**Kick-off: bench-top magnetic field scanning gantry**

Magnet makers' test rooms and university laboratories ask us for a machine that carries a Hall probe through the space above a magnet and records the field point by point. Today they move the probe by hand and cannot repeat a map. We expect to sell 40 a year. Parts and labour should stay below 8,000 euros each, without the probe.

**Scanning**
- 200 mm of working stroke on each of three axes, at 50 mm/s.
- Commanded steps of 0.01 mm, and return to a point within 0.05 mm.
- The lowest plane lies no more than 10 mm above the table.
- The user turns the probe by hand from vertical to horizontal. It must hold there with 0.5 kg at the tip.
- No motor, magnet or ferromagnetic steel within 90 mm of the probe tip at any point of a scan.

**Sample**
- Up to 30 kg, on a table of at least 350 x 550 mm.
- Customers' fixtures screw down with M6 at 25 mm pitch.

**Given interfaces**
- Probe: round stem 11 mm across and 161 mm long under a 15 mm square head, with a plug-in cable 6 mm thick.
- Gaussmeter: 8-pin panel socket. Computer: RS-232.
- Mains: 230 V through an IEC C14 inlet, with 350 W for drives and electronics.

**Place and safety**
- It stands on a bench in a dry room where iron dust is common. Dust must stay out of the drives.
- Everything, moving parts and rear plugs included, stays within 850 mm wide, 900 mm deep and 950 mm high.
- Two people lift it onto the bench: 70 kg at most.
- An emergency stop is within reach. Nothing may sink onto a sample when power fails. Exposed metal is earthed.

Processes and suppliers are open.

**Design reasoning**

X runs front to back, Y left to right, Z up. Masses of moving groups are estimates until weighed. The model still lacks three changes called for below: it has no guard, no earth lead to its moving parts and no seal in the table's seams.

## What the brief loads

- The lift raises about 6.2 kg plus 0.5 kg: 66 N.
- The X axis moves about 20 kg: 20 N at 1 m/s², plus some 50 N that I allow for seals, bellows and cable chains.
- A horizontal probe with 0.5 kg at its tip asks 5 N x 0.14 m = 0.7 N m of its pivot.
- The table takes 300 N.

Forces are small. Steel near the probe, dust and bench space decide more.

## Decisions

**1. The sample stands still and the probe moves.** A moving table would carry 30 kg of sample and about 11 kg of plate, against 20 kg for a moving gantry. A fixed sample also keeps its place against the steel in the base.

**2. Two columns carry the beam.** One column at the left would reach 368 mm to the far side of the scan. Each 0.01 mm of give over its 32.4 mm rail block would become 0.11 mm at the probe. Two columns, 466 mm apart, hold the beam at both ends.

**3. The base is a light box.** A granite slab 630 x 760 x 100 mm weighs about 129 kg and breaks the 70 kg limit. I take an 8 mm aluminium floor plate, two solid 60 mm risers under the X rails and a folded 2 mm shell.

**4. Ball screws of 5 mm lead drive every axis.** A 0.01 mm step is then 1/500 turn, and 50 mm/s is 600 rpm. A belt pulley that moves 40 mm a turn would need 1/4,000 turn. Paired angular contact bearings with a light preload fix each screw at its motor end; the other end floats.

**5. One screw module serves three times.** To hold the cost, both lifts and the Y axis use the same 450 mm aluminium body, size 12 rail and 12 x 5 screw. X uses two size 15 rails and a 16 x 5 screw.

| Axis | Needed | Thrust at half holding torque |
|---|---|---|
| X | about 70 N | 0.95 x 2π x 0.9 / 0.005 = 1,070 N |
| Z | 66 N and friction | 0.6 x 2π x 0.9 / 0.005 = 680 N from each of two |
| Y | 1.4 N for 1.4 kg at 1 m/s², and friction | 1,070 N |

NEMA 23 motors are far stronger than needed. They share one flange and one driver type. The screws are rated 13.5 kN (X) and 3.8 kN (modules), above the motors' 2,150 N peak. The price of this reserve is a hard push against anything in the way. It can crush a hand, so before release a guard with an interlocked door must enclose the moving parts and, when opened, act as the stop button does. Its size, mass and price have to be worked out against the brief's limits.

**6. Lift motors sit below, with brakes.** On top, they would start 164 mm above the beam's highest position: 695 + 164 + 8 + 116 = 983 mm, over the 950 mm limit. Below, the nearest motor corner stays √(70² + 103²) = 125 mm from the tip. A ball screw can run back under the beam, so both lift motors have power-off brakes. The X motor sits at the rear, about 220 mm behind the scan area.

**7. Columns pass through sealed slots.** Rails and X screw lie below the deck, out of falling dust. Each column's 30 mm neck runs in a 47 mm slot closed by pleated bellows. Stainless strips seal the modules. The bridge that joins the columns passes the table's posts with 2.5 mm to spare at the rear and 3.5 mm at the front, even when a buffer is pressed home.

The fan blows in through a fine filter on the rear wall, and the air leaves by the left vent. Blowing out, it would draw unfiltered air in there, past the X drive. If the mat leaves a third of the fan's 64 m³/h, the air leaves through about 125 cm² of vent, grommet and seams at 0.5 m/s; a 20 µm grain of iron falls at 0.1 m/s. One over about 50 µm falls faster than this air rises, and can still drop through the 1 mm seams round the table, so these need a rubber seal before release.

**8. A spine stiffens each column's root.** The beam hangs about 115 mm in front, which puts 3.8 N m into each column. A 44 x 10 mm back plate alone (3,700 mm⁴) would lean 3.7 mrad over its free 247 mm. With a 16 x 22 mm spine behind it, the tee has 68,000 mm⁴ and leans 0.2 mrad.

**9. The table is also the lid.** It is 15 mm thick, 408 x 660 mm, on six posts. A strip 275 mm wide over 300 mm sags 0.03 mm under 300 N. Its 322 M6 holes are blind, so nothing drops through them into the electrics.

**10. The probe swivels on a quadrant.** A 12 mm boss turns in the arm, and a pin in a groove stops it at 0 and 90 degrees. A nylon-tipped screw, 20 mm from the pivot, presses the quadrant against a pad. Holding 0.7 N m takes about 90 N at a friction of 0.2 on both faces. Arm, holder and pad are aluminium; pin and wave washer are 316 stainless steel and phosphor bronze.

**11. Overruns end on metal before they do harm.** Limit sensors allow 202 mm, buffers 208 mm. A buffer gives 1 mm, then its seat stops the axis with the tip still 3 mm above the table.

**12. Cables and stop circuit.** Three drag chains carry high-flex cables; ties grip them at every chain end. The right column's leads cross behind the tie plate, so no cable enters a slot. The stop button's first contact drops the drivers' relay and lets the brakes close; its second opens the drivers' enable line.

Paint and anodising would cut the screwed-on fixed parts off from earth. Toothed washers under their screws bond vent panel and chain shelf to the shell. The bellows guides reach the floor plate through their stands, on seats masked from anodising. The flanges of the two rear sockets sit on bare metal inside the shell.

## Making 40 a year

- Floor plate, table and bridge: 6061 plate, faced and outlined on a router.
- Blocks, column parts, sliders and arm parts: milled 6061; the back plates' outline is laser-cut first. Posts are turned.
- Module bodies: one 6063 extrusion, 120 lengths a year. Base and keyway are milled parallel, because they line up the rail and both end blocks.
- Shell, chain shelf, guide, tray and brackets: laser-cut and folded 5052, powder coated. Inside bend radius is 2 mm.
- Carriage caps: sintered PA12. Knob and foot bushes: turned brass.
- Bought: motors, drivers, screws, rails, bearings, couplings, bellows, chains, sensors, supply, switches and probe.

## Assembly and service

1. Screw posts and guide stands to the bare floor plate from below; add feet, risers and rails.
2. Lay in the X drive loosely; fit the electrics.
3. Fit the bridge with its column feet. Run it to each end and tighten the bearing block there.
4. Add back plates, bellows and guides; lower the shell; lay in the table.
5. Build the modules on the bench. Mount both columns and the tie, then the beam, left side first. The beam's holes for the right carriage are oversize and take up the spread.
6. Add arm, probe, chains and cables. Test earth, limits, stop and brakes.

The table does not lift straight out later: it is 408 mm wide, and the lift motors leave just under 400 mm. With the gantry at the rear, its front edge is raised above the deck and it slides out forwards under the motors. A lift motor has only 3 mm free below it, so it comes off with its whole module, with the beam propped.

## Check against the brief

| Target | Verdict |
|---|---|
| 200 mm on three axes | Met: 202 mm between sensors |
| 50 mm/s | Met by design at 600 rpm; to be tested loaded |
| 0.01 mm step | Met: 0.0025 mm at 2,000 pulses a turn |
| Return within 0.05 mm | To be tested, also after the guard's door was opened: that cuts power to all drivers and the lift's encoders, and all three axes must be homed again |
| Lowest plane 10 mm | Met with the probe vertical: 6 mm. Horizontal, about 155 mm: open until the buyer says whether the limit holds there too |
| Swivel holds 0.5 kg | To be tested |
| No magnetic parts within 90 mm | Met on layout: X screw's front bearing 109 mm, nearest motor 125 mm; stainless screws to be tested |
| Table size, M6 grid | Met: 408 x 660 mm, 25 mm pitch |
| 30 kg sample | Table sag 0.03 mm; the floor plate's give is to be tested |
| Probe, gaussmeter, computer, C14 | Met: 11.02 mm bore for the 11 mm stem, 8-pin socket, C14 inlet; RS-232 leaves by a 4-pin socket, so the computer needs an adapter lead |
| 350 W | Met: 24 V x 14.6 A |
| Dust | Open until the table's seams are sealed, then to be tested. Filtered air leaves the base at about 0.5 m/s by estimate; what drifts in while the fan is off, the heat of supply and drivers behind the filter, and the module seals are to be tested |
| 850 x 900 x 950 mm | Open until the guard is drawn. Without it 743 wide, 772 deep, about 820 high; 128 mm of depth is left for plugs |
| 70 kg | Open: about 60 kg by estimate without the guard, whose panes alone would add some 9 kg (2.4 m² of 3 mm polycarbonate). About 1 kg is left for its frame, door and lock, so the solid risers must be lightened, or the buyer asked whether the guard may be lifted on separately; to be weighed with it |
| Stop, brakes | Provided; to be tested |
| Exposed metal earthed | Missed: shell, floor plate, table, front button, rear sockets, bellows guides, chain shelf and vent panel are bonded, but columns and beam, which carry only 24 V, have no earth lead. Before release one must run through the chains to columns, beam and arm, where its room has to be worked out |
| 8,000 euros | Not costed; to be priced with the guard before release; served by one module used three times, steppers instead of servos, and folded sheet |

Open points:
- No sensor feels a collision, and X and Y have no encoders to show lost steps. They need encoders, which their drivers can read, or a check against the limit sensors after each map.
- One stainless table screw stands 15 mm outside the scan area. An empty-table map must show its effect and that of the lift motors; if the screw disturbs the field, it must be titanium.
- A horizontal probe reads no lower than about 155 mm above the table, so low samples need a raised fixture.
- Locking the swivel shifts the tip about 0.5 mm sideways by estimate, so the probe is located after locking.
- Chain radii of 20 to 33 mm are tight; cable life is to be tested. The three chains bend the 6 mm probe cable to between 3.3 and 5.5 times its thickness, where chain cables commonly ask 7 or more: its maker must allow that, or the loops must grow.

design.py (build123d, millimetres) builds the pieces and their assembly, and ends with product, the parts list, where each made piece names the folder of its shop programs. Its other words: bodies: what moves as one, the first standing still; joins: how the copies of a body hold; joints: a tree, each at 0 in the pose drawn; holds_by: the pair that keeps a setting, or hand, or load; stops: copies that meet at the end of a range; couples: gears, screws, belts and cables; cables: drawn only; order: each copy with the way it comes from, and how far; show: about six seconds of the product at work; slings: cloth or cord fast to two bodies; bends: pressed aside as the other moves; carries: the load of its use; yearly: how many are made in a year; spec: the ratings, loads, sizes and flows of such a product; drives: what moves each axis; tools: tool points with their payload; unit: two parts of one bought reducer or screw. Part 1 of 5:

FILE: design.py
"""Three-axis magnetic field scanning gantry, 200 mm stroke version."""
import math
from functools import cache

from build123d import *


UP, DOWN, RIGHT, LEFT, BACK, FRONT = (0, 0, 1), (0, 0, -1), (1, 0, 0), (-1, 0, 0), (0, 1, 0), (0, -1, 0)
SIDES = (-1, 1)

# Metric screws
PITCH = {3: 0.5, 4: 0.7, 5: 0.8, 6: 1, 12: 1.75}
TAP_DRILL = {3: 2.5, 4: 3.3, 5: 4.2, 6: 5, 12: 10.2}
CLEARANCE = {3: 3.4, 4: 4.5, 5: 5.5, 6: 6.6}
CAP_HEAD = {3: 5.5, 4: 7, 5: 8.5, 6: 10}
COUNTERBORE = {3: 6.5, 4: 8, 5: 10, 6: 11}
CLINCH = {4: (5.4, 7.9, 2)}  # shank, body, height
SHEET, BEND_R = 2, 2  # shell, trays and brackets
LEAD_IN = 0.5  # chamfer at the mouth of a seat
DOWEL_D, DOWEL_L = 4, 12  # ISO 2338 m6, pressed into H7 holes of one piece; half in each and captive between their shoulders
DOWEL_DEPTH = DOWEL_L / 2 + 0.5
DOWEL_SLOT_W, DOWEL_SLOT_RUN = 4.05, 2  # of two dowels that stand far apart, the second enters a slot that points at the first
DOWEL_SLIP = 0.02  # two that stand close enter holes that are reamed so much over

# Base
BASE_W, BASE_D, DECK = 630, 760, 194
FOOT_H, FOOT_D, FOOT_PAD, FOOT_STUD = 25, 60, 15, 12
BUSH_D, BUSH_L, BUSH_FLANGE, BUSH_FLANGE_T, BUSH_TIGHT = 18, 14, 25, 2, 0.06
FEET = [(sx * 190, sy * 290) for sx in SIDES for sy in SIDES]
FLOOR_T, FLOOR_INSET = 8, 1.5
FLOOR = FOOT_H + FLOOR_T
SHELL_H, SHELL_RETURN, SHELL_RELIEF, SHELL_SEAM = DECK - FLOOR, 18, 1, 0.4
SHELL_SCREW_IN, REAR_RETURN_W = 11, 180
SHELL_SCREWS = [(s * (BASE_W / 2 - SHELL_SCREW_IN), y) for s in SIDES for y in (-350, -120, 120, 350)] + [(s * (REAR_RETURN_W / 2 - SHELL_SCREW_IN), BASE_D / 2 - SHELL_SCREW_IN) for s in SIDES]
BUTTON_X, BUTTON_Z, BUTTON_D, BUTTON_HEAD = 237, 122, 25, 31
GROMMET_Y, GROMMET_Z, GROMMET_HOLE, GROMMET_D, GROMMET_BORE = -179, 115, 52, 59, 47
VENT_W, VENT_H, VENT_T, VENT_Z = 160, 104, 3, 92
VENT_SLOTS, VENT_PITCH, VENT_SLOT_L, VENT_SLOT_W = 9, 10, 118, 5.5
VENT_SCREWS = [(sy * 69, sz * 45) for sy in SIDES for sz in SIDES]
INLET_X, FAN_X, SOCKET_XS, REAR_Z = 150, -80, (-150, -190), 105
GX_HOLE, SHELL_EARTHS = 16.2, [(80, 85), (80, 60)]
STOP_Y, STOP_Z, ESTOP_HOLE = -250, 110, 22.3

# Slots, guides and bellows
SLOT_X, SLOT_W = 243.5, 47
GUIDE_H, GUIDE_FLANGE, GUIDE_WALL, GUIDE_L, GUIDE_TOP = 24, 15, 2, 660, DECK + 2
GUIDE_SPAN = SLOT_W + 2 * (GUIDE_FLANGE - GUIDE_WALL)  # between the webs of a pair
GUIDE_Z = GUIDE_TOP - GUIDE_H / 2
STAND_T, STAND_STEM, STAND_SCREW = 8, 36, 11
STAND_Y = (GUIDE_L - STAND_T) / 2
BELLOWS_W, BELLOWS_H, BELLOWS_CLOTH, BELLOWS_END = 72, 16, 0.6, 1.5
FRONT_PLEATS, REAR_PLEATS = 24, 11
BELLOWS_SCREW, BELLOWS_SCREW_Z = 6, 166
DECK_SEAM = 1  # between table, guides and deck
WINDOW_W, WINDOW_D = 2 * (SLOT_X + SLOT_W / 2 + GUIDE_FLANGE + DECK_SEAM), GUIDE_L + 2 * DECK_SEAM

# Table
TABLE_W, TABLE_D = 2 * (SLOT_X - SLOT_W / 2 - GUIDE_FLANGE - DECK_SEAM), GUIDE_L
GRID, GRID_COLUMNS, GRID_ROWS, GRID_THREAD = 25, 14, 23, 6
TABLE_T, GRID_DEPTH, TABLE_REBATE = 15, 9, (2, 9)
GRATICULE_PITCH, LINE_W, LINE_ANGLE = 20, 1, 120  # its lines are shallow vees, which leave no sharp edge
LINE_DEPTH = LINE_W / 2 / math.tan(math.radians(LINE_ANGLE / 2))
POSTS = [(sx * 150, y) for sx in SIDES for y in (-275, 0, 275)]
POST_D, POST_H, POST_THREAD_L = 25, DECK - TABLE_T - FLOOR, 15
TABLE_EARTH = (-60, 312)

# Travel: the working stroke, that between the limit sensors, and that between the buffers
STROKE, SENSED, TRAVEL = 200, 202, 208
SPEED = 50
SCREW_LEAD = 5
GANTRY_BACK = 3  # left to the rear buffer
BUFFER_L, BUFFER_PROUD, BUFFER_TIGHT = 8, 1, 0.4  # a buffer gives as far as it stands proud; then the rim of its seat stops the axis
BUFFER_SUNK = BUFFER_L - BUFFER_PROUD

# Screw module. Its x runs from the motor plate to the tail, z from the base to the strip.
MODULE_L, MODULE_W, MODULE_H = 450, 44, 56
MODULE_WALL, MODULE_FLOOR, MODULE_LIP, MODULE_SLOT = 5, 9.5, 3, 23
RAIL_SEAT, KEYWAY_PLAY = 8, 0.03  # one milled keyway in the floor lines up the rail and both end blocks
RAIL_RELIEF, RAIL_RELIEF_R = 0.3, 5  # the rail is pushed against one flank of the keyway; the other stands back along its length
MAGNET_W, MAGNET_T, MAGNET_Y = 2, 1, 13.5  # let into the lips, they hold the strip down
MODULE_GROOVES, GROOVE_W, GROOVE_DEPTH = (5, 11, 17), 2.5, 1.5
MODULE_MOUNTS, MODULE_MOUNT_Y = (60, 215, 385), 12.5
MODULE_DOWELS = [(x, MODULE_MOUNT_Y) for x in (110, 335)]
AXIS_Z, END_PLATE_T, MOTOR_PLATE_W = 35, 8, 57
END_SCREW, SIDE_SCREW_DZ = 6, 7
END_PLATE_SCREWS = [(sy * 9.5, AXIS_Z + sz * 11.5) for sy in SIDES for sz in SIDES]
CARRIAGE_MIN = 164
CARRIAGE_MAX = CARRIAGE_MIN + TRAVEL
CARRIAGE_L, CARRIAGE_W, CARRIAGE_TOP, CARRIAGE_SEAT, CARRIAGE_HOLE = 120, 50, 64, 50, 20
CAP_SCREW_X, CAP_SEAT, CAP_TOP, CAP_CREASE, CAP_FLUTE = 35, 61, CARRIAGE_TOP - 0.5, 16, (5, 0.4)
CARRIAGE_DOWELS = [(4.5, s * CARRIAGE_HOLE) for s in SIDES]
SLIDER_L, SLIDER_W, SLIDER_NECK, SLIDER_GAP, SLIDER_WEB, SLIDER_BORE = 78, 32, 21, 0.5, 3, 14
SLIDER_SCREW_SEAT, SLIDER_SHOULDER = 43, 1.5
STRIP_W, STRIP_T, STRIP_RAMP = 30, 0.1, 18
STRIP_CHANNEL = STRIP_W + 2
GLIDE_L, GLIDE_LIFT, STRIP_TAKE_UP = 10, 0.5, 2
STRIP_RISE, STRIP_CREST, STRIP_FOOT = SLIDER_GAP + SLIDER_WEB + GLIDE_LIFT, SLIDER_L / 2 + 2, SLIDER_L / 2 + STRIP_RAMP
CLAMP_L, CLAMP_T, CLAMP_SCREW = 10, 1.5, 5.5
BLOCK_PLAY = 0.4
DRIVE_BLOCK_L, COUPLING_ROOM, RETAINER_T = 89, 23, 6
DRIVE_BLOCK_BOLTS, TAIL_BLOCK_BOLTS = (25, 75), (24,)  # from below, measured from the block's outer end
BUFFER_D, BUFFER_BOSS = 19, 22
NIP, FLOAT = 0.3, 0.5  # the fixed bearings stand proud of their seat, and the free one clear of its floor
FREE_AT = 11  # from a block's outer face to the screw's shoulder for the free bearing
RETAINER_SCREWS = [(sy * 12.5, AXIS_Z + sz * 12.5) for sy in SIDES for sz in SIDES]
RAIL_X = (CARRIAGE_MIN + CARRIAGE_MAX) / 2
SCREW_D, SCREW_THREAD_L, SCREW_END_L = 12, MODULE_L - DRIVE_BLOCK_L - FREE_AT, 69
NUT_D, NUT_L, NUT_FLANGE, NUT_FLANGE_H, NUT_PLAY = 22, 22, 8, 28, 0.05
NUT_SCREWS = [(sy * 12, sz * 8) for sy in SIDES for sz in SIDES]
RETAINER_L = CARRIAGE_MIN - SLIDER_L / 2 - NUT_FLANGE - BUFFER_PROUD - DRIVE_BLOCK_L
TAIL_BLOCK_L = MODULE_L - CARRIAGE_MAX - SLIDER_L / 2 - BUFFER_PROUD
FIXED_BEARING, FREE_BEARING = (10, 26, 8), (8, 22, 7)  # 7000 and 608: bore, outside, width
COUPLING_D, COUPLING_L, COUPLING_GRIP, COUPLING_SCREW, COUPLING_X, LOCK_NUT_L = 20, 28, 10, 7.3, 2, 8
FLAG_L, FLAG_T, FLAG_X, FLAG_SCREW, FLAG_JOG, FLAG_DROP = 16, 1, -7, 4, 6, 28
SENSOR_X, SENSOR_Z, SENSOR_W, SENSOR_SCREW, SENSOR_FLANGE = 151, 22, 24, 16, 3
SENSOR_XS = SENSOR_X, SENSOR_X + FLAG_L + SENSED
FLAG_Z = (MODULE_H + SLIDER_GAP + CARRIAGE_TOP) / 2
LIFT_MOTOR_L, LIFT_BRAKE_L, OUTLET_ZS = 84, 32, (-73, -103)

# Columns and beam
COLUMN_X, COLUMN_Y, COLUMN_Z = 233, 232, 323  # middle, back and lower end of a column's module
COLUMN_TOP = COLUMN_Z + MODULE_L + END_PLATE_T
BACK_PLATE_T, NECK_W, NECK_TOP = 10, 30, DECK + 5
NECK_X = (MODULE_W - NECK_W) / 2  # the neck is flush with the column's outer side
COLUMN_FOOT_T, COLUMN_FOOT_TOP = 22, 222
COLUMN_BACK = COLUMN_Y + BACK_PLATE_T
FOOT_BACK = COLUMN_BACK + COLUMN_FOOT_T
SPINE_W, SPINE_TOP, INSIDE_R = 16, 420, 4.5  # the foot runs on behind the back plate, past the module's first screws
SPINE_SCREWS, SPINE_DOWELS, PLATE_CLEAR = (285, 345, 405), (211, 375), 0.5  # heights
FOOT_SCREWS = [(-13, 211), (13, 211), (NECK_X, 152)]  # outward from the column's middle, and height
FOOT_BOLTS, FOOT_DOWELS = [NECK_X + s * 9 for s in SIDES], [(NECK_X, s * 5.5) for s in SIDES]
TIE_H, TIE_T, TIE_SCREW = 60, 8, 17
TIE_Z = COLUMN_TOP - TIE_H / 2
LOOM_BORE, LOOM_SCREW, LOOM_ZS, LOOM_XS = 12, 14, (505, 615), (-130, 0, 130)  # clips behind columns and tie, for the right column's cables
BEAM_Z, BEAM_L, BEAM_T, BEAM_BELOW, BEAM_ABOVE = 683, 518, 8, 26, 59
BEAM_Y = COLUMN_Y - CARRIAGE_TOP - BEAM_T  # its front face
BEAM_FLOAT_D, BEAM_SUNK = 5, 4
CROSS_START, CROSS_X = -254, -88  # motor end of the cross module, and its carriage
LIFT_AT, CROSS_AT = BEAM_Z - COLUMN_Z, CROSS_X - CROSS_START

# Arm and probe
PLATE_T = 8
PLATE_Y = BEAM_Y - CARRIAGE_TOP - PLATE_T  # front face of the carriage plate
PLATE_TOP = BEAM_Z + CARRIAGE_W / 2
ARM_X, ARM_W, ARM_D, ARM_BOTTOM, ARM_SCREW = -83, 16, 28, 490, 8
PIVOT_Y, PIVOT_Z, KNOB_D, KNOB_L, STOP_PIN_R, DRAG_R, DRAG_THREAD, SWIVEL = 75, 534, 8, 8, 10.5, 20, 6, 90
BOSS_D, BOSS_L, BOSS_PLAY, HOLDER_GAP = 12, 10, 0.04, 1  # the holder's journal in the arm
PIVOT_D, PIVOT_THREAD_L, PIVOT_RELIEF, WASHER_D, WASHER_T, WAVE_ROOM = 5, 7, 1.5, 10, 1, 0.7
STOP_PIN_L, STOP_PIN_OUT, STOP_GROOVE_W, STOP_GROOVE_DEPTH = 16, 3.5, DOWEL_D + 0.2, 3
HOLDER_X = ARM_X + ARM_W / 2 + HOLDER_GAP
HOLDER_W, HOLDER_FRONT, HOLDER_BACK, HOLDER_H, HOLDER_SLIT, HOLDER_SCREW = 25, -18, 9, 30, 1, (20, 10)
WAIST_W, WAIST_DEPTH = 8, 3  # between the ears of the clamp screws
QUADRANT_R, QUADRANT_T, QUADRANT_MARGIN = 24, 5, 4.5
PROBE_AT, PROBE_D, PROBE_TIP, PROBE_HEAD, PROBE_HEAD_Z = (8, -9.5), 11, -140, 15, 21  # from the holder's pivot face
PROBE_X, PROBE_Y = HOLDER_X + PROBE_AT[0], PIVOT_Y + PROBE_AT[1]
GRATICULE_AT = PROBE_X + SENSED / 2, PROBE_Y - SENSED / 2  # the middle of the tip's travel between the limit sensors
PLUG_D, PLUG_L, PLUG_NOSE = 8, 3, (7, 10)
LUG_W, LUG_TOP = 15, 26  # behind the stem: the probe's head sits on its ledge and lies against its upstand
LEDGE_Y, UPSTAND_Y = PROBE_AT[1] + PROBE_D / 2 + 0.6, PROBE_AT[1] + PROBE_HEAD / 2 + 0.03
PAD_YS, PAD_ZS, PAD_LIP, PAD_SCREWS = (-3, 6), (-43, -18), 4, (-29, -38)  # from the pivot
PAD_PLAY = 0.1  # between the lip and the quadrant while the drag screw is loose
PAD_T, PAD_STEP = HOLDER_GAP + QUADRANT_T + PAD_PLAY + PAD_LIP, -QUADRANT_R - 1

# Gantry drive, under the table
RISER_W, RISER_H, RISER_L, RISER_Y, RISER_SHOULDER = 40, 60, 420, 110, 2
RISER_SCREWS, RISER_DOWELS, RISER_SEAT = (-150, -30, 30, 150), (-195, 195), 22
BLOCK_YS = (174, 282)
BRIDGE_T, BRIDGE_Y, BRIDGE_BAR, SADDLE_W, SADDLE_END = 15, 239, 34, 46, 20
GANTRY_AXIS = 78  # height of the screw
GANTRY_SCREW_D, GANTRY_END_L = 16, 43
GANTRY_NUT_D, GANTRY_NUT_L, GANTRY_FLANGE, GANTRY_FLANGE_D, GANTRY_FLATS, GANTRY_PCD = 28, 40, 10, 48, 40, 38  # SFU1605
GANTRY_NUT_SCREWS = [(GANTRY_PCD / 2 * math.cos(a), GANTRY_PCD / 2 * math.sin(a)) for a in map(math.radians, (0, 45, 135, 180, 225, 315))]
HOUSING_W, HOUSING_BELOW, HOUSING_PLAY = 54, 24, 0.5  # the nut finds its height on the screw before its flange is tightened
HOUSING_SCREWS = [(sx * 20, sy * 9) for sx in SIDES for sy in SIDES]
GANTRY_FIXED_BEARING, GANTRY_FREE_BEARING = (12, 28, 8), (10, 26, 8)  # 7001 and 6000
GANTRY_BUFFER_D, GANTRY_BUFFER_BOSS, GANTRY_COUPLING_ROOM, GANTRY_COUPLING_Y = 24, 28, 25, 10
SUPPORT_W, SUPPORT_L, SUPPORT_ABOVE, MOUNT_L, SUPPORT_SCREW = 60, 25, 30, 70, 22
MOUNT_SCREW_YS, GANTRY_RETAINER_W, GANTRY_RETAINER_L, GANTRY_RETAINER_SCREW = (18, 52), 42, 13, 15
MOUNT_Y = 284  # the motor's face: at the rear, where its magnet and iron are far from the scan area
SHOULDER_Y = MOUNT_Y - MOUNT_L
HOUSING_Y = SHOULDER_Y - GANTRY_RETAINER_L - BUFFER_PROUD - GANTRY_BACK - GANTRY_FLANGE - GANTRY_NUT_L / 2
SUPPORT_Y = HOUSING_Y - GANTRY_NUT_L / 2 + GANTRY_BACK - TRAVEL - BUFFER_PROUD  # back of the front bearing block
GANTRY_THREAD_L = SHOULDER_Y - SUPPORT_Y + SUPPORT_L - FREE_AT

# Cable chains: outer width, outer height, wall, pitch
GANTRY_CHAIN, LIFT_CHAIN, CROSS_CHAIN = (46, 20, 3, 20), (27, 14, 3, 13), (21, 14, 3, 13)
CHAIN_BAR, COMB_L = 2, 6
GANTRY_BUNDLE, LIFT_BUNDLE, CROSS_BUNDLE, STRAP_W, STRAP_T = (40, 10), (20, 6.4), (7, 6), 3.6, 1  # the cables under each tie
BUNDLE_SIZE, LEFT_BUNDLE_AT, RIGHT_BUNDLE_AT = (15, 7), (-302.5, 205, 245.5), (215, 271, 261.5)  # ties on the loose cables at both columns
SHELF_OUT, SHELF_Z, SHELF_LIP, SHELF_TOP, SHELF_FRONT, SHELF_BACK = 73, 156, 171, 184, -137, 335
SHELF_SCREWS = [(-110, 174), (100, 168), (310, 168)]
GANTRY_CHAIN_X, GANTRY_CHAIN_TURN, GANTRY_CHAIN_END, GANTRY_CHAIN_SCREW = -361, 273, 213, 12
BRACKET_LIP = 12
BRACKET_SCREWS, BRACKET_EAR = (240, 260), 268  # heights on the left foot's spine
LIFT_CHAIN_X, LIFT_CHAIN_START, LIFT_CHAIN_R, LIFT_CHAIN_SCREW = -290.5, 276, 20, 5
CHAIN_GUIDE_LEFT, CHAIN_GUIDE_RIGHT, CHAIN_GUIDE_LIP, CHAIN_GUIDE_ZS, CHAIN_GUIDE_TAB = -310, -275, 16, (254, 684), 32
TRAY_Z, TRAY_OUT, TRAY_LIP, TRAY_LEFT, TRAY_RIGHT = 714, 42, 725, -254, 257
TRAY_SCREWS, TRAY_SCREW_Z = (-244, 0, 220, 250), 736
CROSS_CHAIN_Y, CROSS_CHAIN_START, CROSS_CHAIN_TURN, CROSS_CHAIN_R, CROSS_CHAIN_SCREW = 136, -210, 84, 30, 3.7
CROSS_CHAIN_END, CROSS_CHAIN_LEVEL = -62, -32
HOOD_W, HOOD_H, HOOD_FOOT, HOOD_SCREW, HOOD_WING = 48, 50, 14, 11, 7

# Electrics on the floor plate
SUPPLY_AT, RELAY_AT, TERMINALS_AT, EARTH_STUDS = (115, 125), (105, -290), (100, -210), [(80, 340), (80, 300), (80, 320), (150, -355)]
SUPPLY_PLATE_T, SUPPLY_RIM = 3, 12
CLIP_BORE, CLIP_WALL, CLIP_W, CLIP_SCREW, MAINS_LANE, PROBE_LANE = 6, 1.2, 9, 10, 204, -197
CLIPS = [(MAINS_LANE, y) for y in (-220, -20, 180)] + [(PROBE_LANE, y) for y in (-30, 170)]
DRIVERS_AT, DRIVER_L, DRIVER_W, DRIVER_H, DRIVER_SCREW = [(x, -290) for x in (-100, -55, -10, 35)], 118, 34, 76, 56
RELAY_SCREW, STRIP_FIXING, LUG_T, TOOTHED_T = 22, 20, 0.8, 0.5
BOARD_AT, BOARD_W, BOARD_D, BOARD_T, STANDOFF_H = (-120, -110), 120, 80, 1.6, 10
BOARD_HOLES = [(sx * (BOARD_W / 2 - 5), sy * (BOARD_D / 2 - 5)) for sx in (-1, 0, 1) for sy in SIDES]
BOARD_SOCKETS = {
    **{f"driver {k + 1}": (x, -34) for k, x in enumerate((-38, -18, 18, 38))},
    **{f"limit {k + 1}": (x, 34) for k, x in enumerate((-45, -33.5, -22, -10.5, 10.5, 22, 33.5, 45))},
    "brake 1": (-54, -22), "brake 2": (-54, -12), "data": (-54, 20), "supply": (54, -22.5), "relay": (54, -9), "stop": (54, 4), "fan": (54, 20),
}


# Stepper motor, NEMA 23
STEPPER_S = 56.4  # side of the square flange
STEPPER_L = 76  # body length behind the flange's face
STEPPER_P = 47.14  # pitch of the four screw holes
STEPPER_HOLE = 5.1  # screw hole: thread's diameter (NEMA 8 to 17, tapped) or through hole (23, 34)
STEPPER_DEEP = 5  # depth of the screw hole
STEPPER_PILOT = 38.1  # centring boss's diameter
STEPPER_PH = 1.6  # centring boss's height
STEPPER_D = 8  # shaft diameter
STEPPER_SL = 21  # shaft's length from the flange's face
STEPPER_FLAT = 7.5  # from the flat, or the keyway's floor, to the shaft's far side; equal to D if round
STEPPER_CUT = 8  # width of the flat or keyway
STEPPER_CL = 15  # length of the flat or keyway from the shaft's end
STEPPER_FRONT = 5  # front end cap's thickness
STEPPER_SHIELD = 11  # front end cap with its bearing
STEPPER_REAR = 17  # rear end cap's thickness
STEPPER_CH = 4  # chamfer of the four corners
STEPPER_HEAD = 4.8  # room cut in the corners for screw heads, radius; 0 if the holes are tapped
STEPPER_WIRE = 1.5  # lead's outer diameter
STEPPER_COVER = 32, 6  # width and height of the cover over the leads


def stepper_helper(top, tall):
    """A length of the body behind the flange, with room for the screw heads."""
    with BuildPart() as block:
        with Locations((0, 0, top - tall / 2)):
            Box(STEPPER_S, STEPPER_S, tall)
        chamfer(block.edges().filter_by(Axis.Z), STEPPER_CH)
        if STEPPER_HEAD:
            for a in (45, 135, 225, 315):
                with Locations(Location((0, 0, 0), (0, 0, a)) * Location((STEPPER_P * 0.7071, 0, top - tall / 2))):
                    Cylinder(STEPPER_HEAD, tall, mode=Mode.SUBTRACT)
                    Box(STEPPER_S, 2 * STEPPER_HEAD, tall, align=(Align.MIN, Align.CENTER, Align.CENTER), mode=Mode.SUBTRACT)
    return block.part


def make_stepper_caps():
    with BuildPart() as caps:
        with Locations((0, 0, -STEPPER_FRONT / 2)):
            Box(STEPPER_S, STEPPER_S, STEPPER_FRONT)
        chamfer(caps.edges().filter_by(Axis.Z), STEPPER_CH)
        with Locations((0, 0, STEPPER_PH / 2)):
            Cylinder(STEPPER_PILOT / 2, STEPPER_PH)
        with Locations((0, 0, STEPPER_PH)):
            Hole(STEPPER_D / 2 + 0.1, STEPPER_PH + STEPPER_FRONT - 1)
            CounterBoreHole(STEPPER_D / 2 + 0.1, STEPPER_D * 0.9, 0.6, STEPPER_PH + 1)  # shallow recess in front of the bearing
        with Locations(*[(x, y, 0) for x in (-STEPPER_P / 2, STEPPER_P / 2) for y in (-STEPPER_P / 2, STEPPER_P / 2)]):
            Hole(STEPPER_HOLE / 2, STEPPER_DEEP)
        add(stepper_helper(-STEPPER_FRONT, STEPPER_SHIELD - STEPPER_FRONT))
        add(stepper_helper(STEPPER_REAR - STEPPER_L, STEPPER_REAR))
        with Locations((0, 0, -STEPPER_L)):
            Cylinder(5, 6, mode=Mode.SUBTRACT)  # opening over the shaft's rear end
        with Locations((0, -STEPPER_S / 2, STEPPER_REAR * 0.6 - STEPPER_L)):
            Box(4 * STEPPER_WIRE + 1.5, 4, STEPPER_WIRE + 1.5, mode=Mode.SUBTRACT)  # where the leads come out
    return caps.part


def make_stepper_cover():
    """On the rear end cap; the cable leaves it toward the flange."""
    with BuildPart() as cover:
        block(span(STEPPER_COVER[0]), (-STEPPER_S / 2 - STEPPER_COVER[1], -STEPPER_S / 2), (1 - STEPPER_L, STEPPER_REAR - STEPPER_L))
        chamfer(cover.edges().group_by(Axis.Y)[0], 1)
    return cover.part


def make_stepper_stator():
    return stepper_helper(-STEPPER_SHIELD, STEPPER_L - STEPPER_SHIELD - STEPPER_REAR)


def make_stepper_shaft():
    low = 1.2 - STEPPER_FRONT
    with BuildPart() as shaft:
        with Locations((0, 0, (STEPPER_SL + low) / 2)):
            Cylinder(STEPPER_D / 2, STEPPER_SL - low)
        chamfer(shaft.edges().group_by(Axis.Z)[-1], 0.06 * STEPPER_D)
        if STEPPER_FLAT < STEPPER_D:
            with Locations((0, STEPPER_FLAT - STEPPER_D / 2, STEPPER_SL - STEPPER_CL / 2)):
                Box(STEPPER_CUT, STEPPER_D, STEPPER_CL, align=(Align.CENTER, Align.MIN, Align.CENTER), mode=Mode.SUBTRACT)
    return shaft.part


# Gantry rail, size 15
RAIL_L = RISER_L  # rail length; cut to order
RAIL_WR = 15  # rail width
RAIL_HR = 15  # rail height
RAIL_WAIST = 11  # rail width between the ball tracks
RAIL_PITCH = 60  # rail holes' pitch
RAIL_END = 6  # least distance from a rail hole to the rail's end
RAIL_HOLE = 4.5  # rail's screw hole
RAIL_HEAD = 7.5  # counterbore diameter
RAIL_SINK = 5.3  # counterbore depth
RAIL_H = 28  # height from the rail's underside to the carriage's top
RAIL_GAP = 4.3  # carriage's height above the rail's underside
RAIL_W = 34  # carriage width
RAIL_BODY = 34  # carriage width below the flange; W where it has none
RAIL_FLANGE = 7  # flange thickness
RAIL_LC = 61.4  # carriage length over its end caps
RAIL_LB = 39.4  # length of its steel block
RAIL_BX = 26  # carriage holes' pitch along the rail
RAIL_BY = 26  # carriage holes' pitch across
RAIL_TH = 4  # carriage holes' thread
RAIL_DEEP = 5  # carriage holes' thread depth


def rail_helper(length, play):  # the rail's section, grown by the play, drawn along x
    w, n, h = RAIL_WR / 2 + play, RAIL_WAIST / 2 + play, RAIL_HR
    with BuildPart() as bar:
        with BuildSketch(Plane.YZ):
            with BuildLine():
                Polyline((0, -play), (w, -play), (w, h * 0.45), (n, h * 0.58), (n, h * 0.68), (w, h * 0.8), (w, h * 0.95 + play), (w - h * 0.05, h + play), (0, h + play), close=True)
            make_face()
            mirror(about=Plane.YZ)
        extrude(amount=length / 2, both=True)
    return bar.part


def make_rail_rail():
    count = int((RAIL_L - 2 * RAIL_END) // RAIL_PITCH) + 1
    with BuildPart() as rail:
        add(rail_helper(RAIL_L, 0))
        with Locations((0, 0, RAIL_HR)):
            with GridLocations(RAIL_PITCH, 1, count, 1):
                CounterBoreHole(RAIL_HOLE / 2, RAIL_HEAD / 2, RAIL_SINK)
    return rail.part


def make_rail_carriage():
    with BuildPart() as carriage:
        with Locations((0, 0, RAIL_H)):
            Box(RAIL_LB, RAIL_BODY, RAIL_H - RAIL_GAP, align=(Align.CENTER, Align.CENTER, Align.MAX))
            Box(RAIL_LB, RAIL_W, RAIL_FLANGE, align=(Align.CENTER, Align.CENTER, Align.MAX))
        chamfer(carriage.edges().filter_by(Axis.X).group_by(Axis.Z)[-1], RAIL_H * 0.02)
        with Locations((0, 0, RAIL_GAP)):  # the plastic end caps, a little smaller than the block
            Box(RAIL_LC, RAIL_BODY * 0.97, (RAIL_H - RAIL_GAP) * 0.95, align=(Align.CENTER, Align.CENTER, Align.MIN))
        with Locations((RAIL_LC / 2 - RAIL_H * 0.04, 0, RAIL_GAP), (RAIL_H * 0.04 - RAIL_LC / 2, 0, RAIL_GAP)):  # the line between cap and end seal
            Box(0.3, RAIL_W, RAIL_H, align=(Align.CENTER, Align.CENTER, Align.MIN), mode=Mode.SUBTRACT)
            Box(0.3, RAIL_BODY * 0.94, (RAIL_H - RAIL_GAP) * 0.92, align=(Align.CENTER, Align.CENTER, Align.MIN))
        add(rail_helper(RAIL_LC, 0.15), mode=Mode.SUBTRACT)
        with Locations((0, 0, RAIL_H - RAIL_DEEP / 2)):
            with GridLocations(RAIL_BX, RAIL_BY, 2, 2):
                Cylinder(RAIL_TH / 2, RAIL_DEEP, mode=Mode.SUBTRACT)
    return carriage.part


# Module rail, miniature size 12
MINI_L = 275  # rail length; cut to order
MINI_WR = 12  # rail width
MINI_HR = 8  # rail height
MINI_WAIST = 10  # rail width between the ball tracks
MINI_PITCH = 25  # rail holes' pitch
MINI_END = 5  # least distance from a rail hole to the rail's end
MINI_HOLE = 3.5  # rail's screw hole
MINI_HEAD = 6  # counterbore diameter
MINI_SINK = 4.5  # counterbore depth
MINI_H = 13  # height from the rail's underside to the carriage's top
MINI_GAP = 3  # carriage's height above the rail's underside
MINI_W = 27  # carriage width
MINI_BODY = 27  # carriage width below the flange; W where it has none
MINI_FLANGE = 4  # flange thickness
MINI_LC = 45.4  # carriage length over its end caps
MINI_LB = 32.4  # length of its steel block
MINI_BX = 20  # carriage holes' pitch along the rail
MINI_BY = 20  # carriage holes' pitch across
MINI_TH = 3  # carriage holes' thread
MINI_DEEP = 3.5  # carriage holes' thread depth


def mini_helper(length, play):  # the rail's section, grown by the play, drawn along x
    w, n, h = MINI_WR / 2 + play, MINI_WAIST / 2 + play, MINI_HR
    with BuildPart() as bar:
        with BuildSketch(Plane.YZ):
            with BuildLine():
                Polyline((0, -play), (w, -play), (w, h * 0.45), (n, h * 0.58), (n, h * 0.68), (w, h * 0.8), (w, h * 0.95 + play), (w - h * 0.05, h + play), (0, h + play), close=True)
            make_face()
            mirror(about=Plane.YZ)
        extrude(amount=length / 2, both=True)
    return bar.part


def make_mini_rail():
    count = int((MINI_L - 2 * MINI_END) // MINI_PITCH) + 1
    with BuildPart() as rail:
        add(mini_helper(MINI_L, 0))
        chamfer(rail.edges().filter_by(Axis.Y).group_by(Axis.Z)[-1], LEAD_IN)
        with Locations((0, 0, MINI_HR)):
            with GridLocations(MINI_PITCH, 1, count, 1):
                CounterBoreHole(MINI_HOLE / 2, MINI_HEAD / 2, MINI_SINK)
    return rail.part


def make_mini_carriage():
    with BuildPart() as carriage:
        with Locations((0, 0, MINI_H)):
            Box(MINI_LB, MINI_BODY, MINI_H - MINI_GAP, align=(Align.CENTER, Align.CENTER, Align.MAX))
            Box(MINI_LB, MINI_W, MINI_FLANGE, align=(Align.CENTER, Align.CENTER, Align.MAX))
        chamfer(carriage.edges().filter_by(Axis.X).group_by(Axis.Z)[-1], MINI_H * 0.02)
        with Locations((0, 0, MINI_GAP)):  # the plastic end caps, a little smaller than the block
            Box(MINI_LC, MINI_BODY * 0.97, (MINI_H - MINI_GAP) * 0.95, align=(Align.CENTER, Align.CENTER, Align.MIN))
        with Locations((MINI_LC / 2 - MINI_H * 0.04, 0, MINI_GAP), (MINI_H * 0.04 - MINI_LC / 2, 0, MINI_GAP)):  # the line between cap and end seal
            Box(0.3, MINI_W, MINI_H, align=(Align.CENTER, Align.CENTER, Align.MIN), mode=Mode.SUBTRACT)
            Box(0.3, MINI_BODY * 0.94, (MINI_H - MINI_GAP) * 0.92, align=(Align.CENTER, Align.CENTER, Align.MIN))
        add(mini_helper(MINI_LC, 0.15), mode=Mode.SUBTRACT)
        with Locations((0, 0, MINI_H - MINI_DEEP / 2)):
            with GridLocations(MINI_BX, MINI_BY, 2, 2):
                Cylinder(MINI_TH / 2, MINI_DEEP, mode=Mode.SUBTRACT)
    return carriage.part


# Power supply
SUPPLY_L = 215  # length
SUPPLY_W = 115  # width
SUPPLY_H = 30  # height
SUPPLY_HOLES = [[-75.0, -25.0], [-75.0, 25.0], [75.0, -25.0], [75.0, 25.0]]  # threaded holes in the base, x and y
SUPPLY_THREAD = 4  # their thread
SUPPLY_SCREW_IN = 4  # how deep a screw may enter the base
SUPPLY_ENDS = 9  # screw terminals
SUPPLY_PITCH = 9.5  # terminals, centre to centre
SUPPLY_STEP = 17  # length of the terminals' end
SUPPLY_VENTS = [14, 12]  # ventilation holes along and across
SUPPLY_VENT_X = 26.5  # middle of the ventilation holes
SUPPLY_FAN = [60]  # fan diameter; none if it cools by itself


def make_supply_supply():
    edge = SUPPLY_L / 2 - SUPPLY_STEP  # the cover ends here, the terminals begin
    side = -SUPPLY_W / 2 + 3 + SUPPLY_ENDS * SUPPLY_PITCH / 2  # middle of the terminals
    low = Align.CENTER, Align.CENTER, Align.MIN
    with BuildPart() as supply:
        with Locations((-SUPPLY_STEP / 2, 0, 0)):
            Box(SUPPLY_L - SUPPLY_STEP, SUPPLY_W, SUPPLY_H, align=low)
        Box(SUPPLY_L, SUPPLY_W, 1.5, align=low)
        with Locations((edge + SUPPLY_STEP / 2 - 1, side, 0)):
            Box(SUPPLY_STEP - 2, SUPPLY_ENDS * SUPPLY_PITCH + 1.5, SUPPLY_H - 13, align=low)
        with Locations(*[(edge + SUPPLY_STEP / 2 - 1, side + (k - SUPPLY_ENDS / 2) * SUPPLY_PITCH, 0) for k in range(SUPPLY_ENDS + 1)]):
            Box(SUPPLY_STEP - 2, 1.5, SUPPLY_H - 5, align=low)
        with Locations(*[(edge + SUPPLY_STEP / 2, side + (k + 0.5 - SUPPLY_ENDS / 2) * SUPPLY_PITCH, SUPPLY_H - 13) for k in range(SUPPLY_ENDS)]):
            Cylinder(SUPPLY_PITCH * 0.35, 2.5, align=low)  # terminal screws
        with Locations(*[(edge + SUPPLY_STEP / 2, side + (k + 0.5 - SUPPLY_ENDS / 2) * SUPPLY_PITCH, SUPPLY_H - 10.5) for k in range(SUPPLY_ENDS)]):
            Box(SUPPLY_PITCH * 0.6, 1, 1.6, mode=Mode.SUBTRACT)
        with Locations(Location((edge, SUPPLY_W / 2 - 5, SUPPLY_H / 2), (0, 90, 0))):
            Cylinder(2.5, 4, align=low)  # trims the output voltage
        with Locations((SUPPLY_VENT_X, 0, SUPPLY_H)):
            with GridLocations(8, 8, *SUPPLY_VENTS):
                Cylinder(2.5, 2, mode=Mode.SUBTRACT)
        for fan in SUPPLY_FAN:
            with BuildSketch(Plane.XY.offset(SUPPLY_H)):
                with Locations((-SUPPLY_L / 2 + fan / 2 + 8, 0)):
                    for r in (1, 0.78, 0.56):
                        Circle(r * fan / 2)
                        Circle(r * fan / 2 - 4, mode=Mode.SUBTRACT)
                    Rectangle(fan, 3, mode=Mode.SUBTRACT)
                    Rectangle(3, fan, mode=Mode.SUBTRACT)
            extrude(amount=-1, mode=Mode.SUBTRACT)
        with Locations(*[(x, y, 0) for x, y in SUPPLY_HOLES]):
            Cylinder(SUPPLY_THREAD / 2, SUPPLY_SCREW_IN, align=low, mode=Mode.SUBTRACT)
    return supply.part


def make_supply_terminal_cover():
    edge = SUPPLY_L / 2 - SUPPLY_STEP
    with BuildPart() as cover:
        with Locations((edge + 0.3, -SUPPLY_W / 2 + 3 + SUPPLY_ENDS * SUPPLY_PITCH / 2, SUPPLY_H - 0.5)):
            Box(SUPPLY_STEP - 0.3, SUPPLY_ENDS * SUPPLY_PITCH + 1.5, 1.2, align=(Align.MIN, Align.CENTER, Align.MAX))
        with Locations((SUPPLY_L / 2, -SUPPLY_W / 2 + 3 + SUPPLY_ENDS * SUPPLY_PITCH / 2, SUPPLY_H - 0.5)):
            Box(1.2, SUPPLY_ENDS * SUPPLY_PITCH + 1.5, 7, align=(Align.MAX, Align.CENTER, Align.MAX))
    return cover.part


# Mains inlet, IEC 60320 C14
INLET_W = 50  # overall width
INLET_H = 51.5  # overall height
INLET_CORE = 31  # width of the flange without its screw lugs
INLET_T = 3  # flange thickness
INLET_CUT_W = 27.5  # cut-out width
INLET_CUT_H = 47.5  # cut-out height
INLET_CUT_R = 2  # largest corner radius of the cut-out
INLET_SCREWS = [-20, 20]  # screws from the middle, along x; none if it snaps in
INLET_SCREW = 3.4  # screw hole, countersunk for M3
INLET_CLIPS = []  # sides with a snap, -1 and 1; none if it is screwed
INLET_PANEL = 5  # panel thickness (snap-in: exact, screwed: the most)
INLET_INLET_Y = -13.5  # middle of the inlet from the middle of the cut-out
INLET_FUSE_Y = [0.3]  # middle of the fuse drawer; none without a fuse
INLET_SWITCH_Y = 14  # middle of the switch
INLET_TILT = 9  # the rocker's tilt to either side
INLET_BEHIND = 24  # depth of the body behind the panel's outside
INLET_TAB = 4.8  # tab width, 0.8 thick
INLET_TAB_L = 8  # tab length


def make_inlet_inlet():
    floor = INLET_T - 16.5  # the pins stand on it
    with BuildPart() as inlet:
        with BuildSketch():
            RectangleRounded(INLET_CORE, INLET_H, 2)
            for x in INLET_SCREWS:
                with Locations((x, 0)):
                    Circle(INLET_W / 2 - abs(x))
            make_hull()
        extrude(amount=INLET_T)
        with BuildSketch():
            RectangleRounded(INLET_CUT_W - 0.4, INLET_CUT_H - 0.4, INLET_CUT_R + 0.3)
        extrude(amount=-INLET_BEHIND)
        with BuildSketch(Plane.XY.offset(INLET_T)):
            with Locations((0, INLET_INLET_Y)):
                Polygon((-12.3, -8.3), (12.3, -8.3), (12.3, 3.3), (7.3, 8.3), (-7.3, 8.3), (-12.3, 3.3), align=None)
        extrude(amount=-16.5, mode=Mode.SUBTRACT)
        with Locations((-7, INLET_INLET_Y - 2, floor - 0.5), (7, INLET_INLET_Y - 2, floor - 0.5), (0, INLET_INLET_Y + 2, floor - 0.5)):
            Box(2, 4, 15.5, align=(Align.CENTER, Align.CENTER, Align.MIN))
        with Locations((-7, INLET_INLET_Y - 2, -INLET_BEHIND), (7, INLET_INLET_Y - 2, -INLET_BEHIND), (0, INLET_INLET_Y + 2, -INLET_BEHIND), *[(x, INLET_SWITCH_Y + y, -INLET_BEHIND) for x in (-4, 4) for y in (-3.5, 3.5)]):
            Box(0.8, INLET_TAB, 2 * INLET_TAB_L)
        with Locations((0, INLET_SWITCH_Y, INLET_T)):
            Box(19.2, 13, 18, mode=Mode.SUBTRACT)  # the rocker's well
        for x in INLET_SCREWS:
            with Locations((x, 0, INLET_T)):
                CounterSinkHole(INLET_SCREW / 2, 3.2)
        for side in INLET_CLIPS:  # snaps that spring out behind the panel
            with BuildSketch(Plane.XZ):
                Polygon((side * (INLET_CUT_W / 2 - 0.5), -INLET_PANEL - 0.1), (side * (INLET_CUT_W / 2 + 1), -INLET_PANEL - 0.1), (side * (INLET_CUT_W / 2 - 0.5), -INLET_PANEL - 7), align=None)
            extrude(amount=4, both=True)
        for y in INLET_FUSE_Y:
            with BuildSketch(Plane.XY.offset(INLET_T)):
                with Locations((0, y)):
                    Rectangle(24, 8)
                    Rectangle(23, 7, mode=Mode.SUBTRACT)
                with Locations((0, y - 3)):
                    Rectangle(7, 2)  # notch to pull the drawer out
            extrude(amount=-1.5, mode=Mode.SUBTRACT)
    return inlet.part


def make_inlet_rocker():
    with BuildPart() as rocker:
        with BuildSketch(Plane.XZ):
            Polygon((-8.8, 3.2), (0, 1.8), (8.8, 3.2), (8.2, -3), (-8.2, -3), align=None)
        extrude(amount=6.3, both=True)
    return rocker.part.moved(Location((0, INLET_SWITCH_Y, INLET_T - 1), (0, -INLET_TILT, 0)))


# Fan
FAN_S = 80  # side of the square frame
FAN_T = 25  # depth of the frame
FAN_P = 71.5  # pitch of the four screw holes
FAN_HOLE = 4.3  # screw hole
FAN_FL = 4  # thickness of each of the two flanges
FAN_BORE = 76.4  # air duct's inner diameter
FAN_HUB = 35  # rotor hub's diameter
FAN_BLADES = 7  # blades
FAN_ARMS = 4  # struts that hold the motor
FAN_ARM = 3  # depth of the struts
FAN_WIRE = 1.4  # lead's outer diameter
FILTER_T, FILTER_D, FILTER_H = 2, 78, 9  # its filter's frame thickness, and the diameter and height of the mat's housing


def make_fan_frame():
    with BuildPart() as frame:
        with BuildSketch(Plane.XY, Plane.XY.offset(FAN_T - FAN_FL)):
            RectangleRounded(FAN_S, FAN_S, (FAN_S - FAN_P) * 0.42)
        extrude(amount=FAN_FL)
        with Locations((0, 0, FAN_T / 2)):
            Cylinder(FAN_S / 2 - 0.2, FAN_T)
            Cylinder(FAN_BORE / 2, FAN_T, mode=Mode.SUBTRACT)
        with Locations((0, 0, FAN_ARM / 2)):
            Cylinder(FAN_HUB / 2, FAN_ARM)  # motor's base, with the circuit board inside
        reach = (FAN_BORE + 1 - FAN_HUB) / 2 + 1
        for k in range(FAN_ARMS):
            with Locations(Location((0, 0, 0), (0, 0, 360 / FAN_ARMS * k - 90)) * Location((FAN_HUB / 2 - 1 + reach / 2, 0, FAN_ARM / 2))):
                Box(reach, 2 * FAN_WIRE + 1.4, FAN_ARM)
        with Locations(*[(x, y, FAN_T / 2) for x in (-FAN_P / 2, FAN_P / 2) for y in (-FAN_P / 2, FAN_P / 2)]):
            Cylinder(FAN_HOLE / 2, FAN_T, mode=Mode.SUBTRACT)
        with Locations((0, -FAN_HUB / 2 + 1 - FAN_S / 2, FAN_WIRE / 2)):
            Box(2 * FAN_WIRE + 0.1, FAN_S, FAN_WIRE + 0.1, mode=Mode.SUBTRACT)  # the leads' channel, out through the flange
    return frame.part


def make_fan_rotor():
    low, high = FAN_ARM + 0.4, FAN_T - 0.5
    tall, tip = high - low - 0.8, FAN_BORE / 2 - 0.012 * FAN_S - 0.1
    with BuildPart() as blade:
        for r, lean in ((FAN_HUB / 2 - 0.6, 48), (tip + 2, 28)):
            c, s = math.cos(math.radians(lean)), math.sin(math.radians(lean))
            half = tall / s / 2 * 0.94
            with BuildSketch(Plane((r, 0, (low + high) / 2), (0, c, s), (1, 0, 0))):
                with BuildLine():
                    ThreePointArc((-half, 0), (0, half * 0.14 + 0.5 + FAN_S / 150), (half, 0))
                    ThreePointArc((half, 0), (0, half * 0.14), (-half, 0))
                make_face()
        loft()
        with Locations((0, 0, (low + high) / 2)):
            Cylinder(tip, high - low, mode=Mode.INTERSECT)
    with BuildPart() as rotor:
        with Locations((0, 0, (low + high) / 2)):
            Cylinder(FAN_HUB / 2, high - low)
        fillet(rotor.edges().group_by(Axis.Z)[-1], FAN_HUB * 0.04)
        for k in range(FAN_BLADES):
            add(blade.part.rotate(Axis.Z, 360 / FAN_BLADES * k))
    return rotor.part


# Data socket, GX16
GX_PROBE, GX_DATA = (7, 1, 1), (4, 0, 1.5)  # pins on the circle, pins in the middle, their diameter; they differ, so that the plugs cannot be crossed
GX_PC = 7.6  # pins' circle
GX_THREAD = 16  # thread, pitch 1 mm
GX_FRONT = 11.5  # from the panel's back to the front end
GX_FLANGE = 19  # flange diameter
GX_FT = 2.5  # flange thickness
GX_REAR = 16  # diameter behind the flange
GX_BACK = 7.5  # from the panel's back to the insert's end
GX_CUP = 4.5  # length of the solder cups
GX_L = 23.5  # length overall
GX_INSIDE = 13.2  # bore for the plug

GX_NUT = 18  # nut across flats
GX_NUTT = 2  # nut thickness


def make_gx_shell():
    with BuildPart() as shell:
        with BuildSketch(Plane.XY.offset(-GX_BACK)):
            Circle(GX_REAR / 2)
        extrude(amount=GX_BACK)
        with BuildSketch(Plane.XY.offset(-GX_FT)):
            Circle(GX_FLANGE / 2)
        extrude(amount=GX_FT)
        with BuildSketch():
            Circle(GX_THREAD / 2)
        extrude(amount=GX_FRONT)
        chamfer(shell.faces().sort_by(Axis.Z)[-1].edges(), 0.4)
        Cylinder(GX_INSIDE / 2, 3 * GX_L, mode=Mode.SUBTRACT)
        with Locations((0, GX_INSIDE / 2, 0)):  # the slot for the plug's key
            Box(2.2, 1.2, GX_FRONT + 1, align=(Align.CENTER, Align.CENTER, Align.MIN), mode=Mode.SUBTRACT)
    return shell.part


def make_gx_insert(around, middle, pin):
    with BuildPart() as insert:
        with Locations((0, 0, -GX_BACK)):
            Cylinder(GX_INSIDE / 2 + 0.01, GX_BACK + 1, align=(Align.CENTER, Align.CENTER, Align.MIN))
        with PolarLocations(GX_PC / 2, around, start_angle=90 + 180 / around):
            Cylinder(pin / 2 - 0.01, 3 * GX_L, mode=Mode.SUBTRACT)
        if middle:
            Cylinder(pin / 2 - 0.01, 3 * GX_L, mode=Mode.SUBTRACT)
    return insert.part


def make_gx_pins(around, middle, pin):
    with BuildPart() as pins:
        with BuildSketch(Plane.XY.offset(-GX_BACK - GX_CUP)) as ends:
            with PolarLocations(GX_PC / 2, around, start_angle=90 + 180 / around):
                Circle(pin / 2)
            if middle:
                Circle(pin / 2)
        extrude(amount=GX_L - 2)
        chamfer(pins.faces().group_by(Axis.Z)[-1].edges(), 0.2 * pin)
        with BuildSketch(Plane.XY.offset(-GX_BACK - GX_CUP)):  # hollow ends for the solder
            with PolarLocations(GX_PC / 2, around, start_angle=90 + 180 / around):
                Circle(0.32 * pin)
            if middle:
                Circle(0.32 * pin)
        extrude(amount=GX_CUP - 0.5, mode=Mode.SUBTRACT)
    return pins.part


def make_gx_nut():
    with BuildPart() as nut:
        with BuildSketch(Plane.XY.offset(2)):
            RegularPolygon(GX_NUT / 2, 6, major_radius=False)
            Circle(GX_THREAD / 2 + 0.04, mode=Mode.SUBTRACT)
        extrude(amount=GX_NUTT)
    return nut.part


# Emergency stop
ESTOP_D = 22  # threaded body in the hole
ESTOP_COLLAR = 29.5  # collar diameter
ESTOP_COLLAR_H = 11  # collar height
ESTOP_HEAD = 40  # mushroom head diameter
ESTOP_HEAD_H = 19  # head height
ESTOP_RISE = 39  # head's top above the panel, without a key
ESTOP_TRAVEL = 5  # travel to the latch
ESTOP_KEY_D = 0  # lock barrel in the head, 0 for twist release
ESTOP_PANEL = 2  # panel thickness that it is drawn for
ESTOP_MAX_PANEL = 5  # thickest panel
ESTOP_NUT = 29  # fixing ring diameter
ESTOP_NUT_H = 6  # fixing ring height
ESTOP_DEEP = 47  # depth behind the panel's front, without solder tabs
ESTOP_BLOCK_W = 10  # width of one contact block
ESTOP_BLOCK_L = 38  # length of the contact blocks
ESTOP_BLOCKS = 2  # contact blocks side by side
ESTOP_SCREW = 5.5  # head of a terminal screw, turned from behind (0: solder tabs)
ESTOP_TERM_W = 0  # solder tab's width (0: screw terminals)
ESTOP_TERM_T = 0  # solder tab's thickness
ESTOP_TERM_L = 0  # solder tab's length


def make_estop_body():
    with BuildPart() as body:
        Cylinder(ESTOP_COLLAR / 2, ESTOP_COLLAR_H, align=(Align.CENTER, Align.CENTER, Align.MIN))
        fillet(body.edges().group_by(Axis.Z)[-1], 1.2)
        Cylinder(ESTOP_D / 2, ESTOP_MAX_PANEL + ESTOP_NUT_H + 2, rotation=(180, 0, 0), align=(Align.CENTER, Align.CENTER, Align.MIN))
        with Locations((0, 0, ESTOP_COLLAR_H)):
            Cylinder(0.41 * ESTOP_D + 0.15, 2 * ESTOP_TRAVEL + 2, mode=Mode.SUBTRACT)  # the head's stem slides here
    return body.part


def make_estop_head():
    with BuildPart() as head:
        with Locations((0, 0, ESTOP_RISE - ESTOP_HEAD_H / 2)):
            Cylinder(ESTOP_HEAD / 2, ESTOP_HEAD_H)
        fillet(head.edges().group_by(Axis.Z)[-1], 0.5 * ESTOP_HEAD_H)
        fillet(head.edges().group_by(Axis.Z)[0], 1.5)
        with Locations((0, 0, ESTOP_COLLAR_H - 0.8)):
            Cylinder(0.41 * ESTOP_D, ESTOP_RISE - ESTOP_COLLAR_H - 2, align=(Align.CENTER, Align.CENTER, Align.MIN))
        if ESTOP_KEY_D:
            with Locations((0, 0, ESTOP_RISE - 1)):
                Cylinder(ESTOP_KEY_D / 2, 5, align=(Align.CENTER, Align.CENTER, Align.MIN))
            with Locations((0, 0, ESTOP_RISE + 4)):
                Box(2, 0.55 * ESTOP_KEY_D, 6, mode=Mode.SUBTRACT)  # keyway
        else:
            with BuildSketch(Plane.XY.offset(ESTOP_RISE)):  # arrows that show the way to turn
                for a in (0, 120, 240):
                    SlotArc(CenterArc((0, 0), 0.19 * ESTOP_HEAD, a, 60), 0.035 * ESTOP_HEAD)
                    with Locations(Location((0.19 * ESTOP_HEAD * math.cos(math.radians(a)), 0.19 * ESTOP_HEAD * math.sin(math.radians(a)), 0), (0, 0, a + 30))):
                        RegularPolygon(0.07 * ESTOP_HEAD, 3)
            extrude(amount=-0.7, mode=Mode.SUBTRACT)
    return head.part


def make_estop_nut():
    with BuildPart() as nut:
        with Locations((0, 0, -ESTOP_PANEL - ESTOP_NUT_H / 2)):
            Cylinder(ESTOP_NUT / 2, ESTOP_NUT_H)
            with PolarLocations(ESTOP_NUT / 2, 12):
                Cylinder(0.05 * ESTOP_NUT, ESTOP_NUT_H, mode=Mode.SUBTRACT)
            Cylinder(ESTOP_D / 2, ESTOP_NUT_H, mode=Mode.SUBTRACT)
    return nut.part


def make_estop_contacts():
    top = -ESTOP_MAX_PANEL - ESTOP_NUT_H - 2
    with BuildPart() as contacts:
        with Locations((0, 0, top - 3)):
            Box(ESTOP_COLLAR, ESTOP_COLLAR, 6)  # coupling on the body's end
        fillet(contacts.edges().filter_by(Axis.Z), 2)
        with Locations((0, 0, (top - 6 - ESTOP_DEEP) / 2)):
            with GridLocations(ESTOP_BLOCK_W, 0, ESTOP_BLOCKS, 1):
                Box(ESTOP_BLOCK_W - 0.3, ESTOP_BLOCK_L, ESTOP_DEEP + top - 6)
        if ESTOP_SCREW:
            with GridLocations(ESTOP_BLOCK_W, ESTOP_BLOCK_L, ESTOP_BLOCKS, 2):
                with Locations((0, 0, 8 - ESTOP_DEEP)):
                    Box(4.5, 12, 4.5, mode=Mode.SUBTRACT)  # the wire goes in at the block's end
            with GridLocations(ESTOP_BLOCK_W, ESTOP_BLOCK_L - 10, ESTOP_BLOCKS, 2):
                with Locations((0, 0, -ESTOP_DEEP)):
                    Cylinder(ESTOP_SCREW / 2 + 0.5, 6, mode=Mode.SUBTRACT)
                with Locations((0, 0, 2.2 - ESTOP_DEEP)):
                    Cylinder(ESTOP_SCREW / 2, 2.4)  # terminal screw, sunk
                with Locations((0, 0, 1 - ESTOP_DEEP)):
                    Box(ESTOP_SCREW, 1, 1.6, mode=Mode.SUBTRACT)
        else:
            with Locations((0, 0, -ESTOP_DEEP - ESTOP_TERM_L / 2)):
                with GridLocations(ESTOP_BLOCK_W, ESTOP_BLOCK_L - 1.6 * ESTOP_TERM_W, ESTOP_BLOCKS, 2):
                    Box(ESTOP_TERM_W, ESTOP_TERM_T, ESTOP_TERM_L)
    return contacts.part


# Terminal strip
TERMINAL_POLES = 6  # poles
TERMINAL_PITCH = 10  # pitch
TERMINAL_L = 59  # length
TERMINAL_W = 19  # width, along the wires
TERMINAL_H = 15.5  # height
TERMINAL_HOLE = 3.2  # fixing hole between poles
TERMINAL_TUBE = 5.4  # brass tube diameter
TERMINAL_BORE = 3.5  # wire hole
TERMINAL_SCREW = 3  # clamp screw thread
TERMINAL_HEAD = 4.8  # clamp screw's head, slotted, held in its shaft
TERMINAL_SY = 4.8  # screws from the middle, along the wires


def make_terminal_housing():
    mid = 1.2 + TERMINAL_TUBE / 2
    with BuildPart() as housing:
        with BuildSketch():
            Rectangle(TERMINAL_L - 2, TERMINAL_HOLE + 2.4)  # the web that joins the poles
        extrude(amount=2.5)
        with GridLocations(TERMINAL_PITCH, 1, TERMINAL_POLES, 1):
            Box(TERMINAL_PITCH - 1, TERMINAL_W, mid + TERMINAL_TUBE / 2 + 0.8, align=(Align.CENTER, Align.CENTER, Align.MIN))
            with Locations((0, -TERMINAL_SY), (0, TERMINAL_SY)):
                Cylinder(TERMINAL_HEAD / 2 + 1.05, TERMINAL_H, align=(Align.CENTER, Align.CENTER, Align.MIN))
        with GridLocations(TERMINAL_PITCH, 1, TERMINAL_POLES - 1, 1):
            Cylinder(TERMINAL_HOLE / 2, 3 * TERMINAL_H, mode=Mode.SUBTRACT)  # for the fixing screws, whose heads sit between the towers
        with GridLocations(TERMINAL_PITCH, 1, TERMINAL_POLES, 1):
            with Locations(Location((0, 0, mid), (90, 0, 0))):
                Cylinder(TERMINAL_TUBE / 2 + 0.03, TERMINAL_W + 1, mode=Mode.SUBTRACT)
            with Locations((0, -TERMINAL_SY, mid), (0, TERMINAL_SY, mid)):
                Cylinder(TERMINAL_SCREW / 2 + 0.5, TERMINAL_H, align=(Align.CENTER, Align.CENTER, Align.MIN), mode=Mode.SUBTRACT)
            with Locations((0, -TERMINAL_SY, mid + TERMINAL_TUBE / 2), (0, TERMINAL_SY, mid + TERMINAL_TUBE / 2)):
                Cylinder(TERMINAL_HEAD / 2 + 0.25, TERMINAL_H, align=(Align.CENTER, Align.CENTER, Align.MIN), mode=Mode.SUBTRACT)  # room for the head to come down
    return housing.part


def make_terminal_tubes():
    with BuildPart() as tubes:
        with GridLocations(TERMINAL_PITCH, 1, TERMINAL_POLES, 1):
            with Locations(Location((0, 0, 1.2 + TERMINAL_TUBE / 2), (90, 0, 0))):
                Cylinder(TERMINAL_TUBE / 2, TERMINAL_W - 4)
                Cylinder(TERMINAL_BORE / 2, TERMINAL_W, mode=Mode.SUBTRACT)
            with Locations((0, -TERMINAL_SY, 1.2 + TERMINAL_TUBE / 2), (0, TERMINAL_SY, 1.2 + TERMINAL_TUBE / 2)):
                Cylinder(TERMINAL_SCREW / 2 + 0.03, TERMINAL_H, align=(Align.CENTER, Align.CENTER, Align.MIN), mode=Mode.SUBTRACT)
    return tubes.part


def make_terminal_screws():
    tip = 1.2 + TERMINAL_TUBE / 2 + TERMINAL_BORE / 2
    with BuildPart() as screws:
        with GridLocations(TERMINAL_PITCH, 1, TERMINAL_POLES, 1):
            with Locations((0, -TERMINAL_SY, tip), (0, TERMINAL_SY, tip)):
                Cylinder(TERMINAL_SCREW / 2, TERMINAL_H - 1.5 - tip, align=(Align.CENTER, Align.CENTER, Align.MIN))
            with Locations((0, -TERMINAL_SY, TERMINAL_H - 1.5), (0, TERMINAL_SY, TERMINAL_H - 1.5)):
                Cylinder(TERMINAL_HEAD / 2, 0.7 * TERMINAL_SCREW, align=(Align.CENTER, Align.CENTER, Align.MAX))
                Box(TERMINAL_HEAD + 1, 0.8, 1.8, mode=Mode.SUBTRACT)
    return screws.part


# Sizes that follow from the bought parts
BRIDGE_Z = FLOOR + RISER_H + RAIL_H
BRIDGE_TOP = BRIDGE_Z + BRIDGE_T
RAIL_HOLES = [RAIL_PITCH * k for k in range(-3, 4)]
MINI_HOLES = [RAIL_X + MINI_PITCH * k for k in range(-5, 6)]
SLIDER_BASE, KEYWAY_W = RAIL_SEAT + MINI_H, MINI_WR + KEYWAY_PLAY
RAIL_RELIEF_Y = KEYWAY_W / 2 + RAIL_RELIEF - RAIL_RELIEF_R
MOTOR_SCREWS = [(sx * STEPPER_P / 2, sy * STEPPER_P / 2) for sx in SIDES for sy in SIDES]
CARRIAGE_SCREWS = [(sx * CARRIAGE_HOLE, sy * CARRIAGE_HOLE) for sx in SIDES for sy in SIDES]
BLOCK_SCREWS = [(sx * RAIL_BY / 2, sy * RAIL_BX / 2) for sx in SIDES for sy in SIDES]
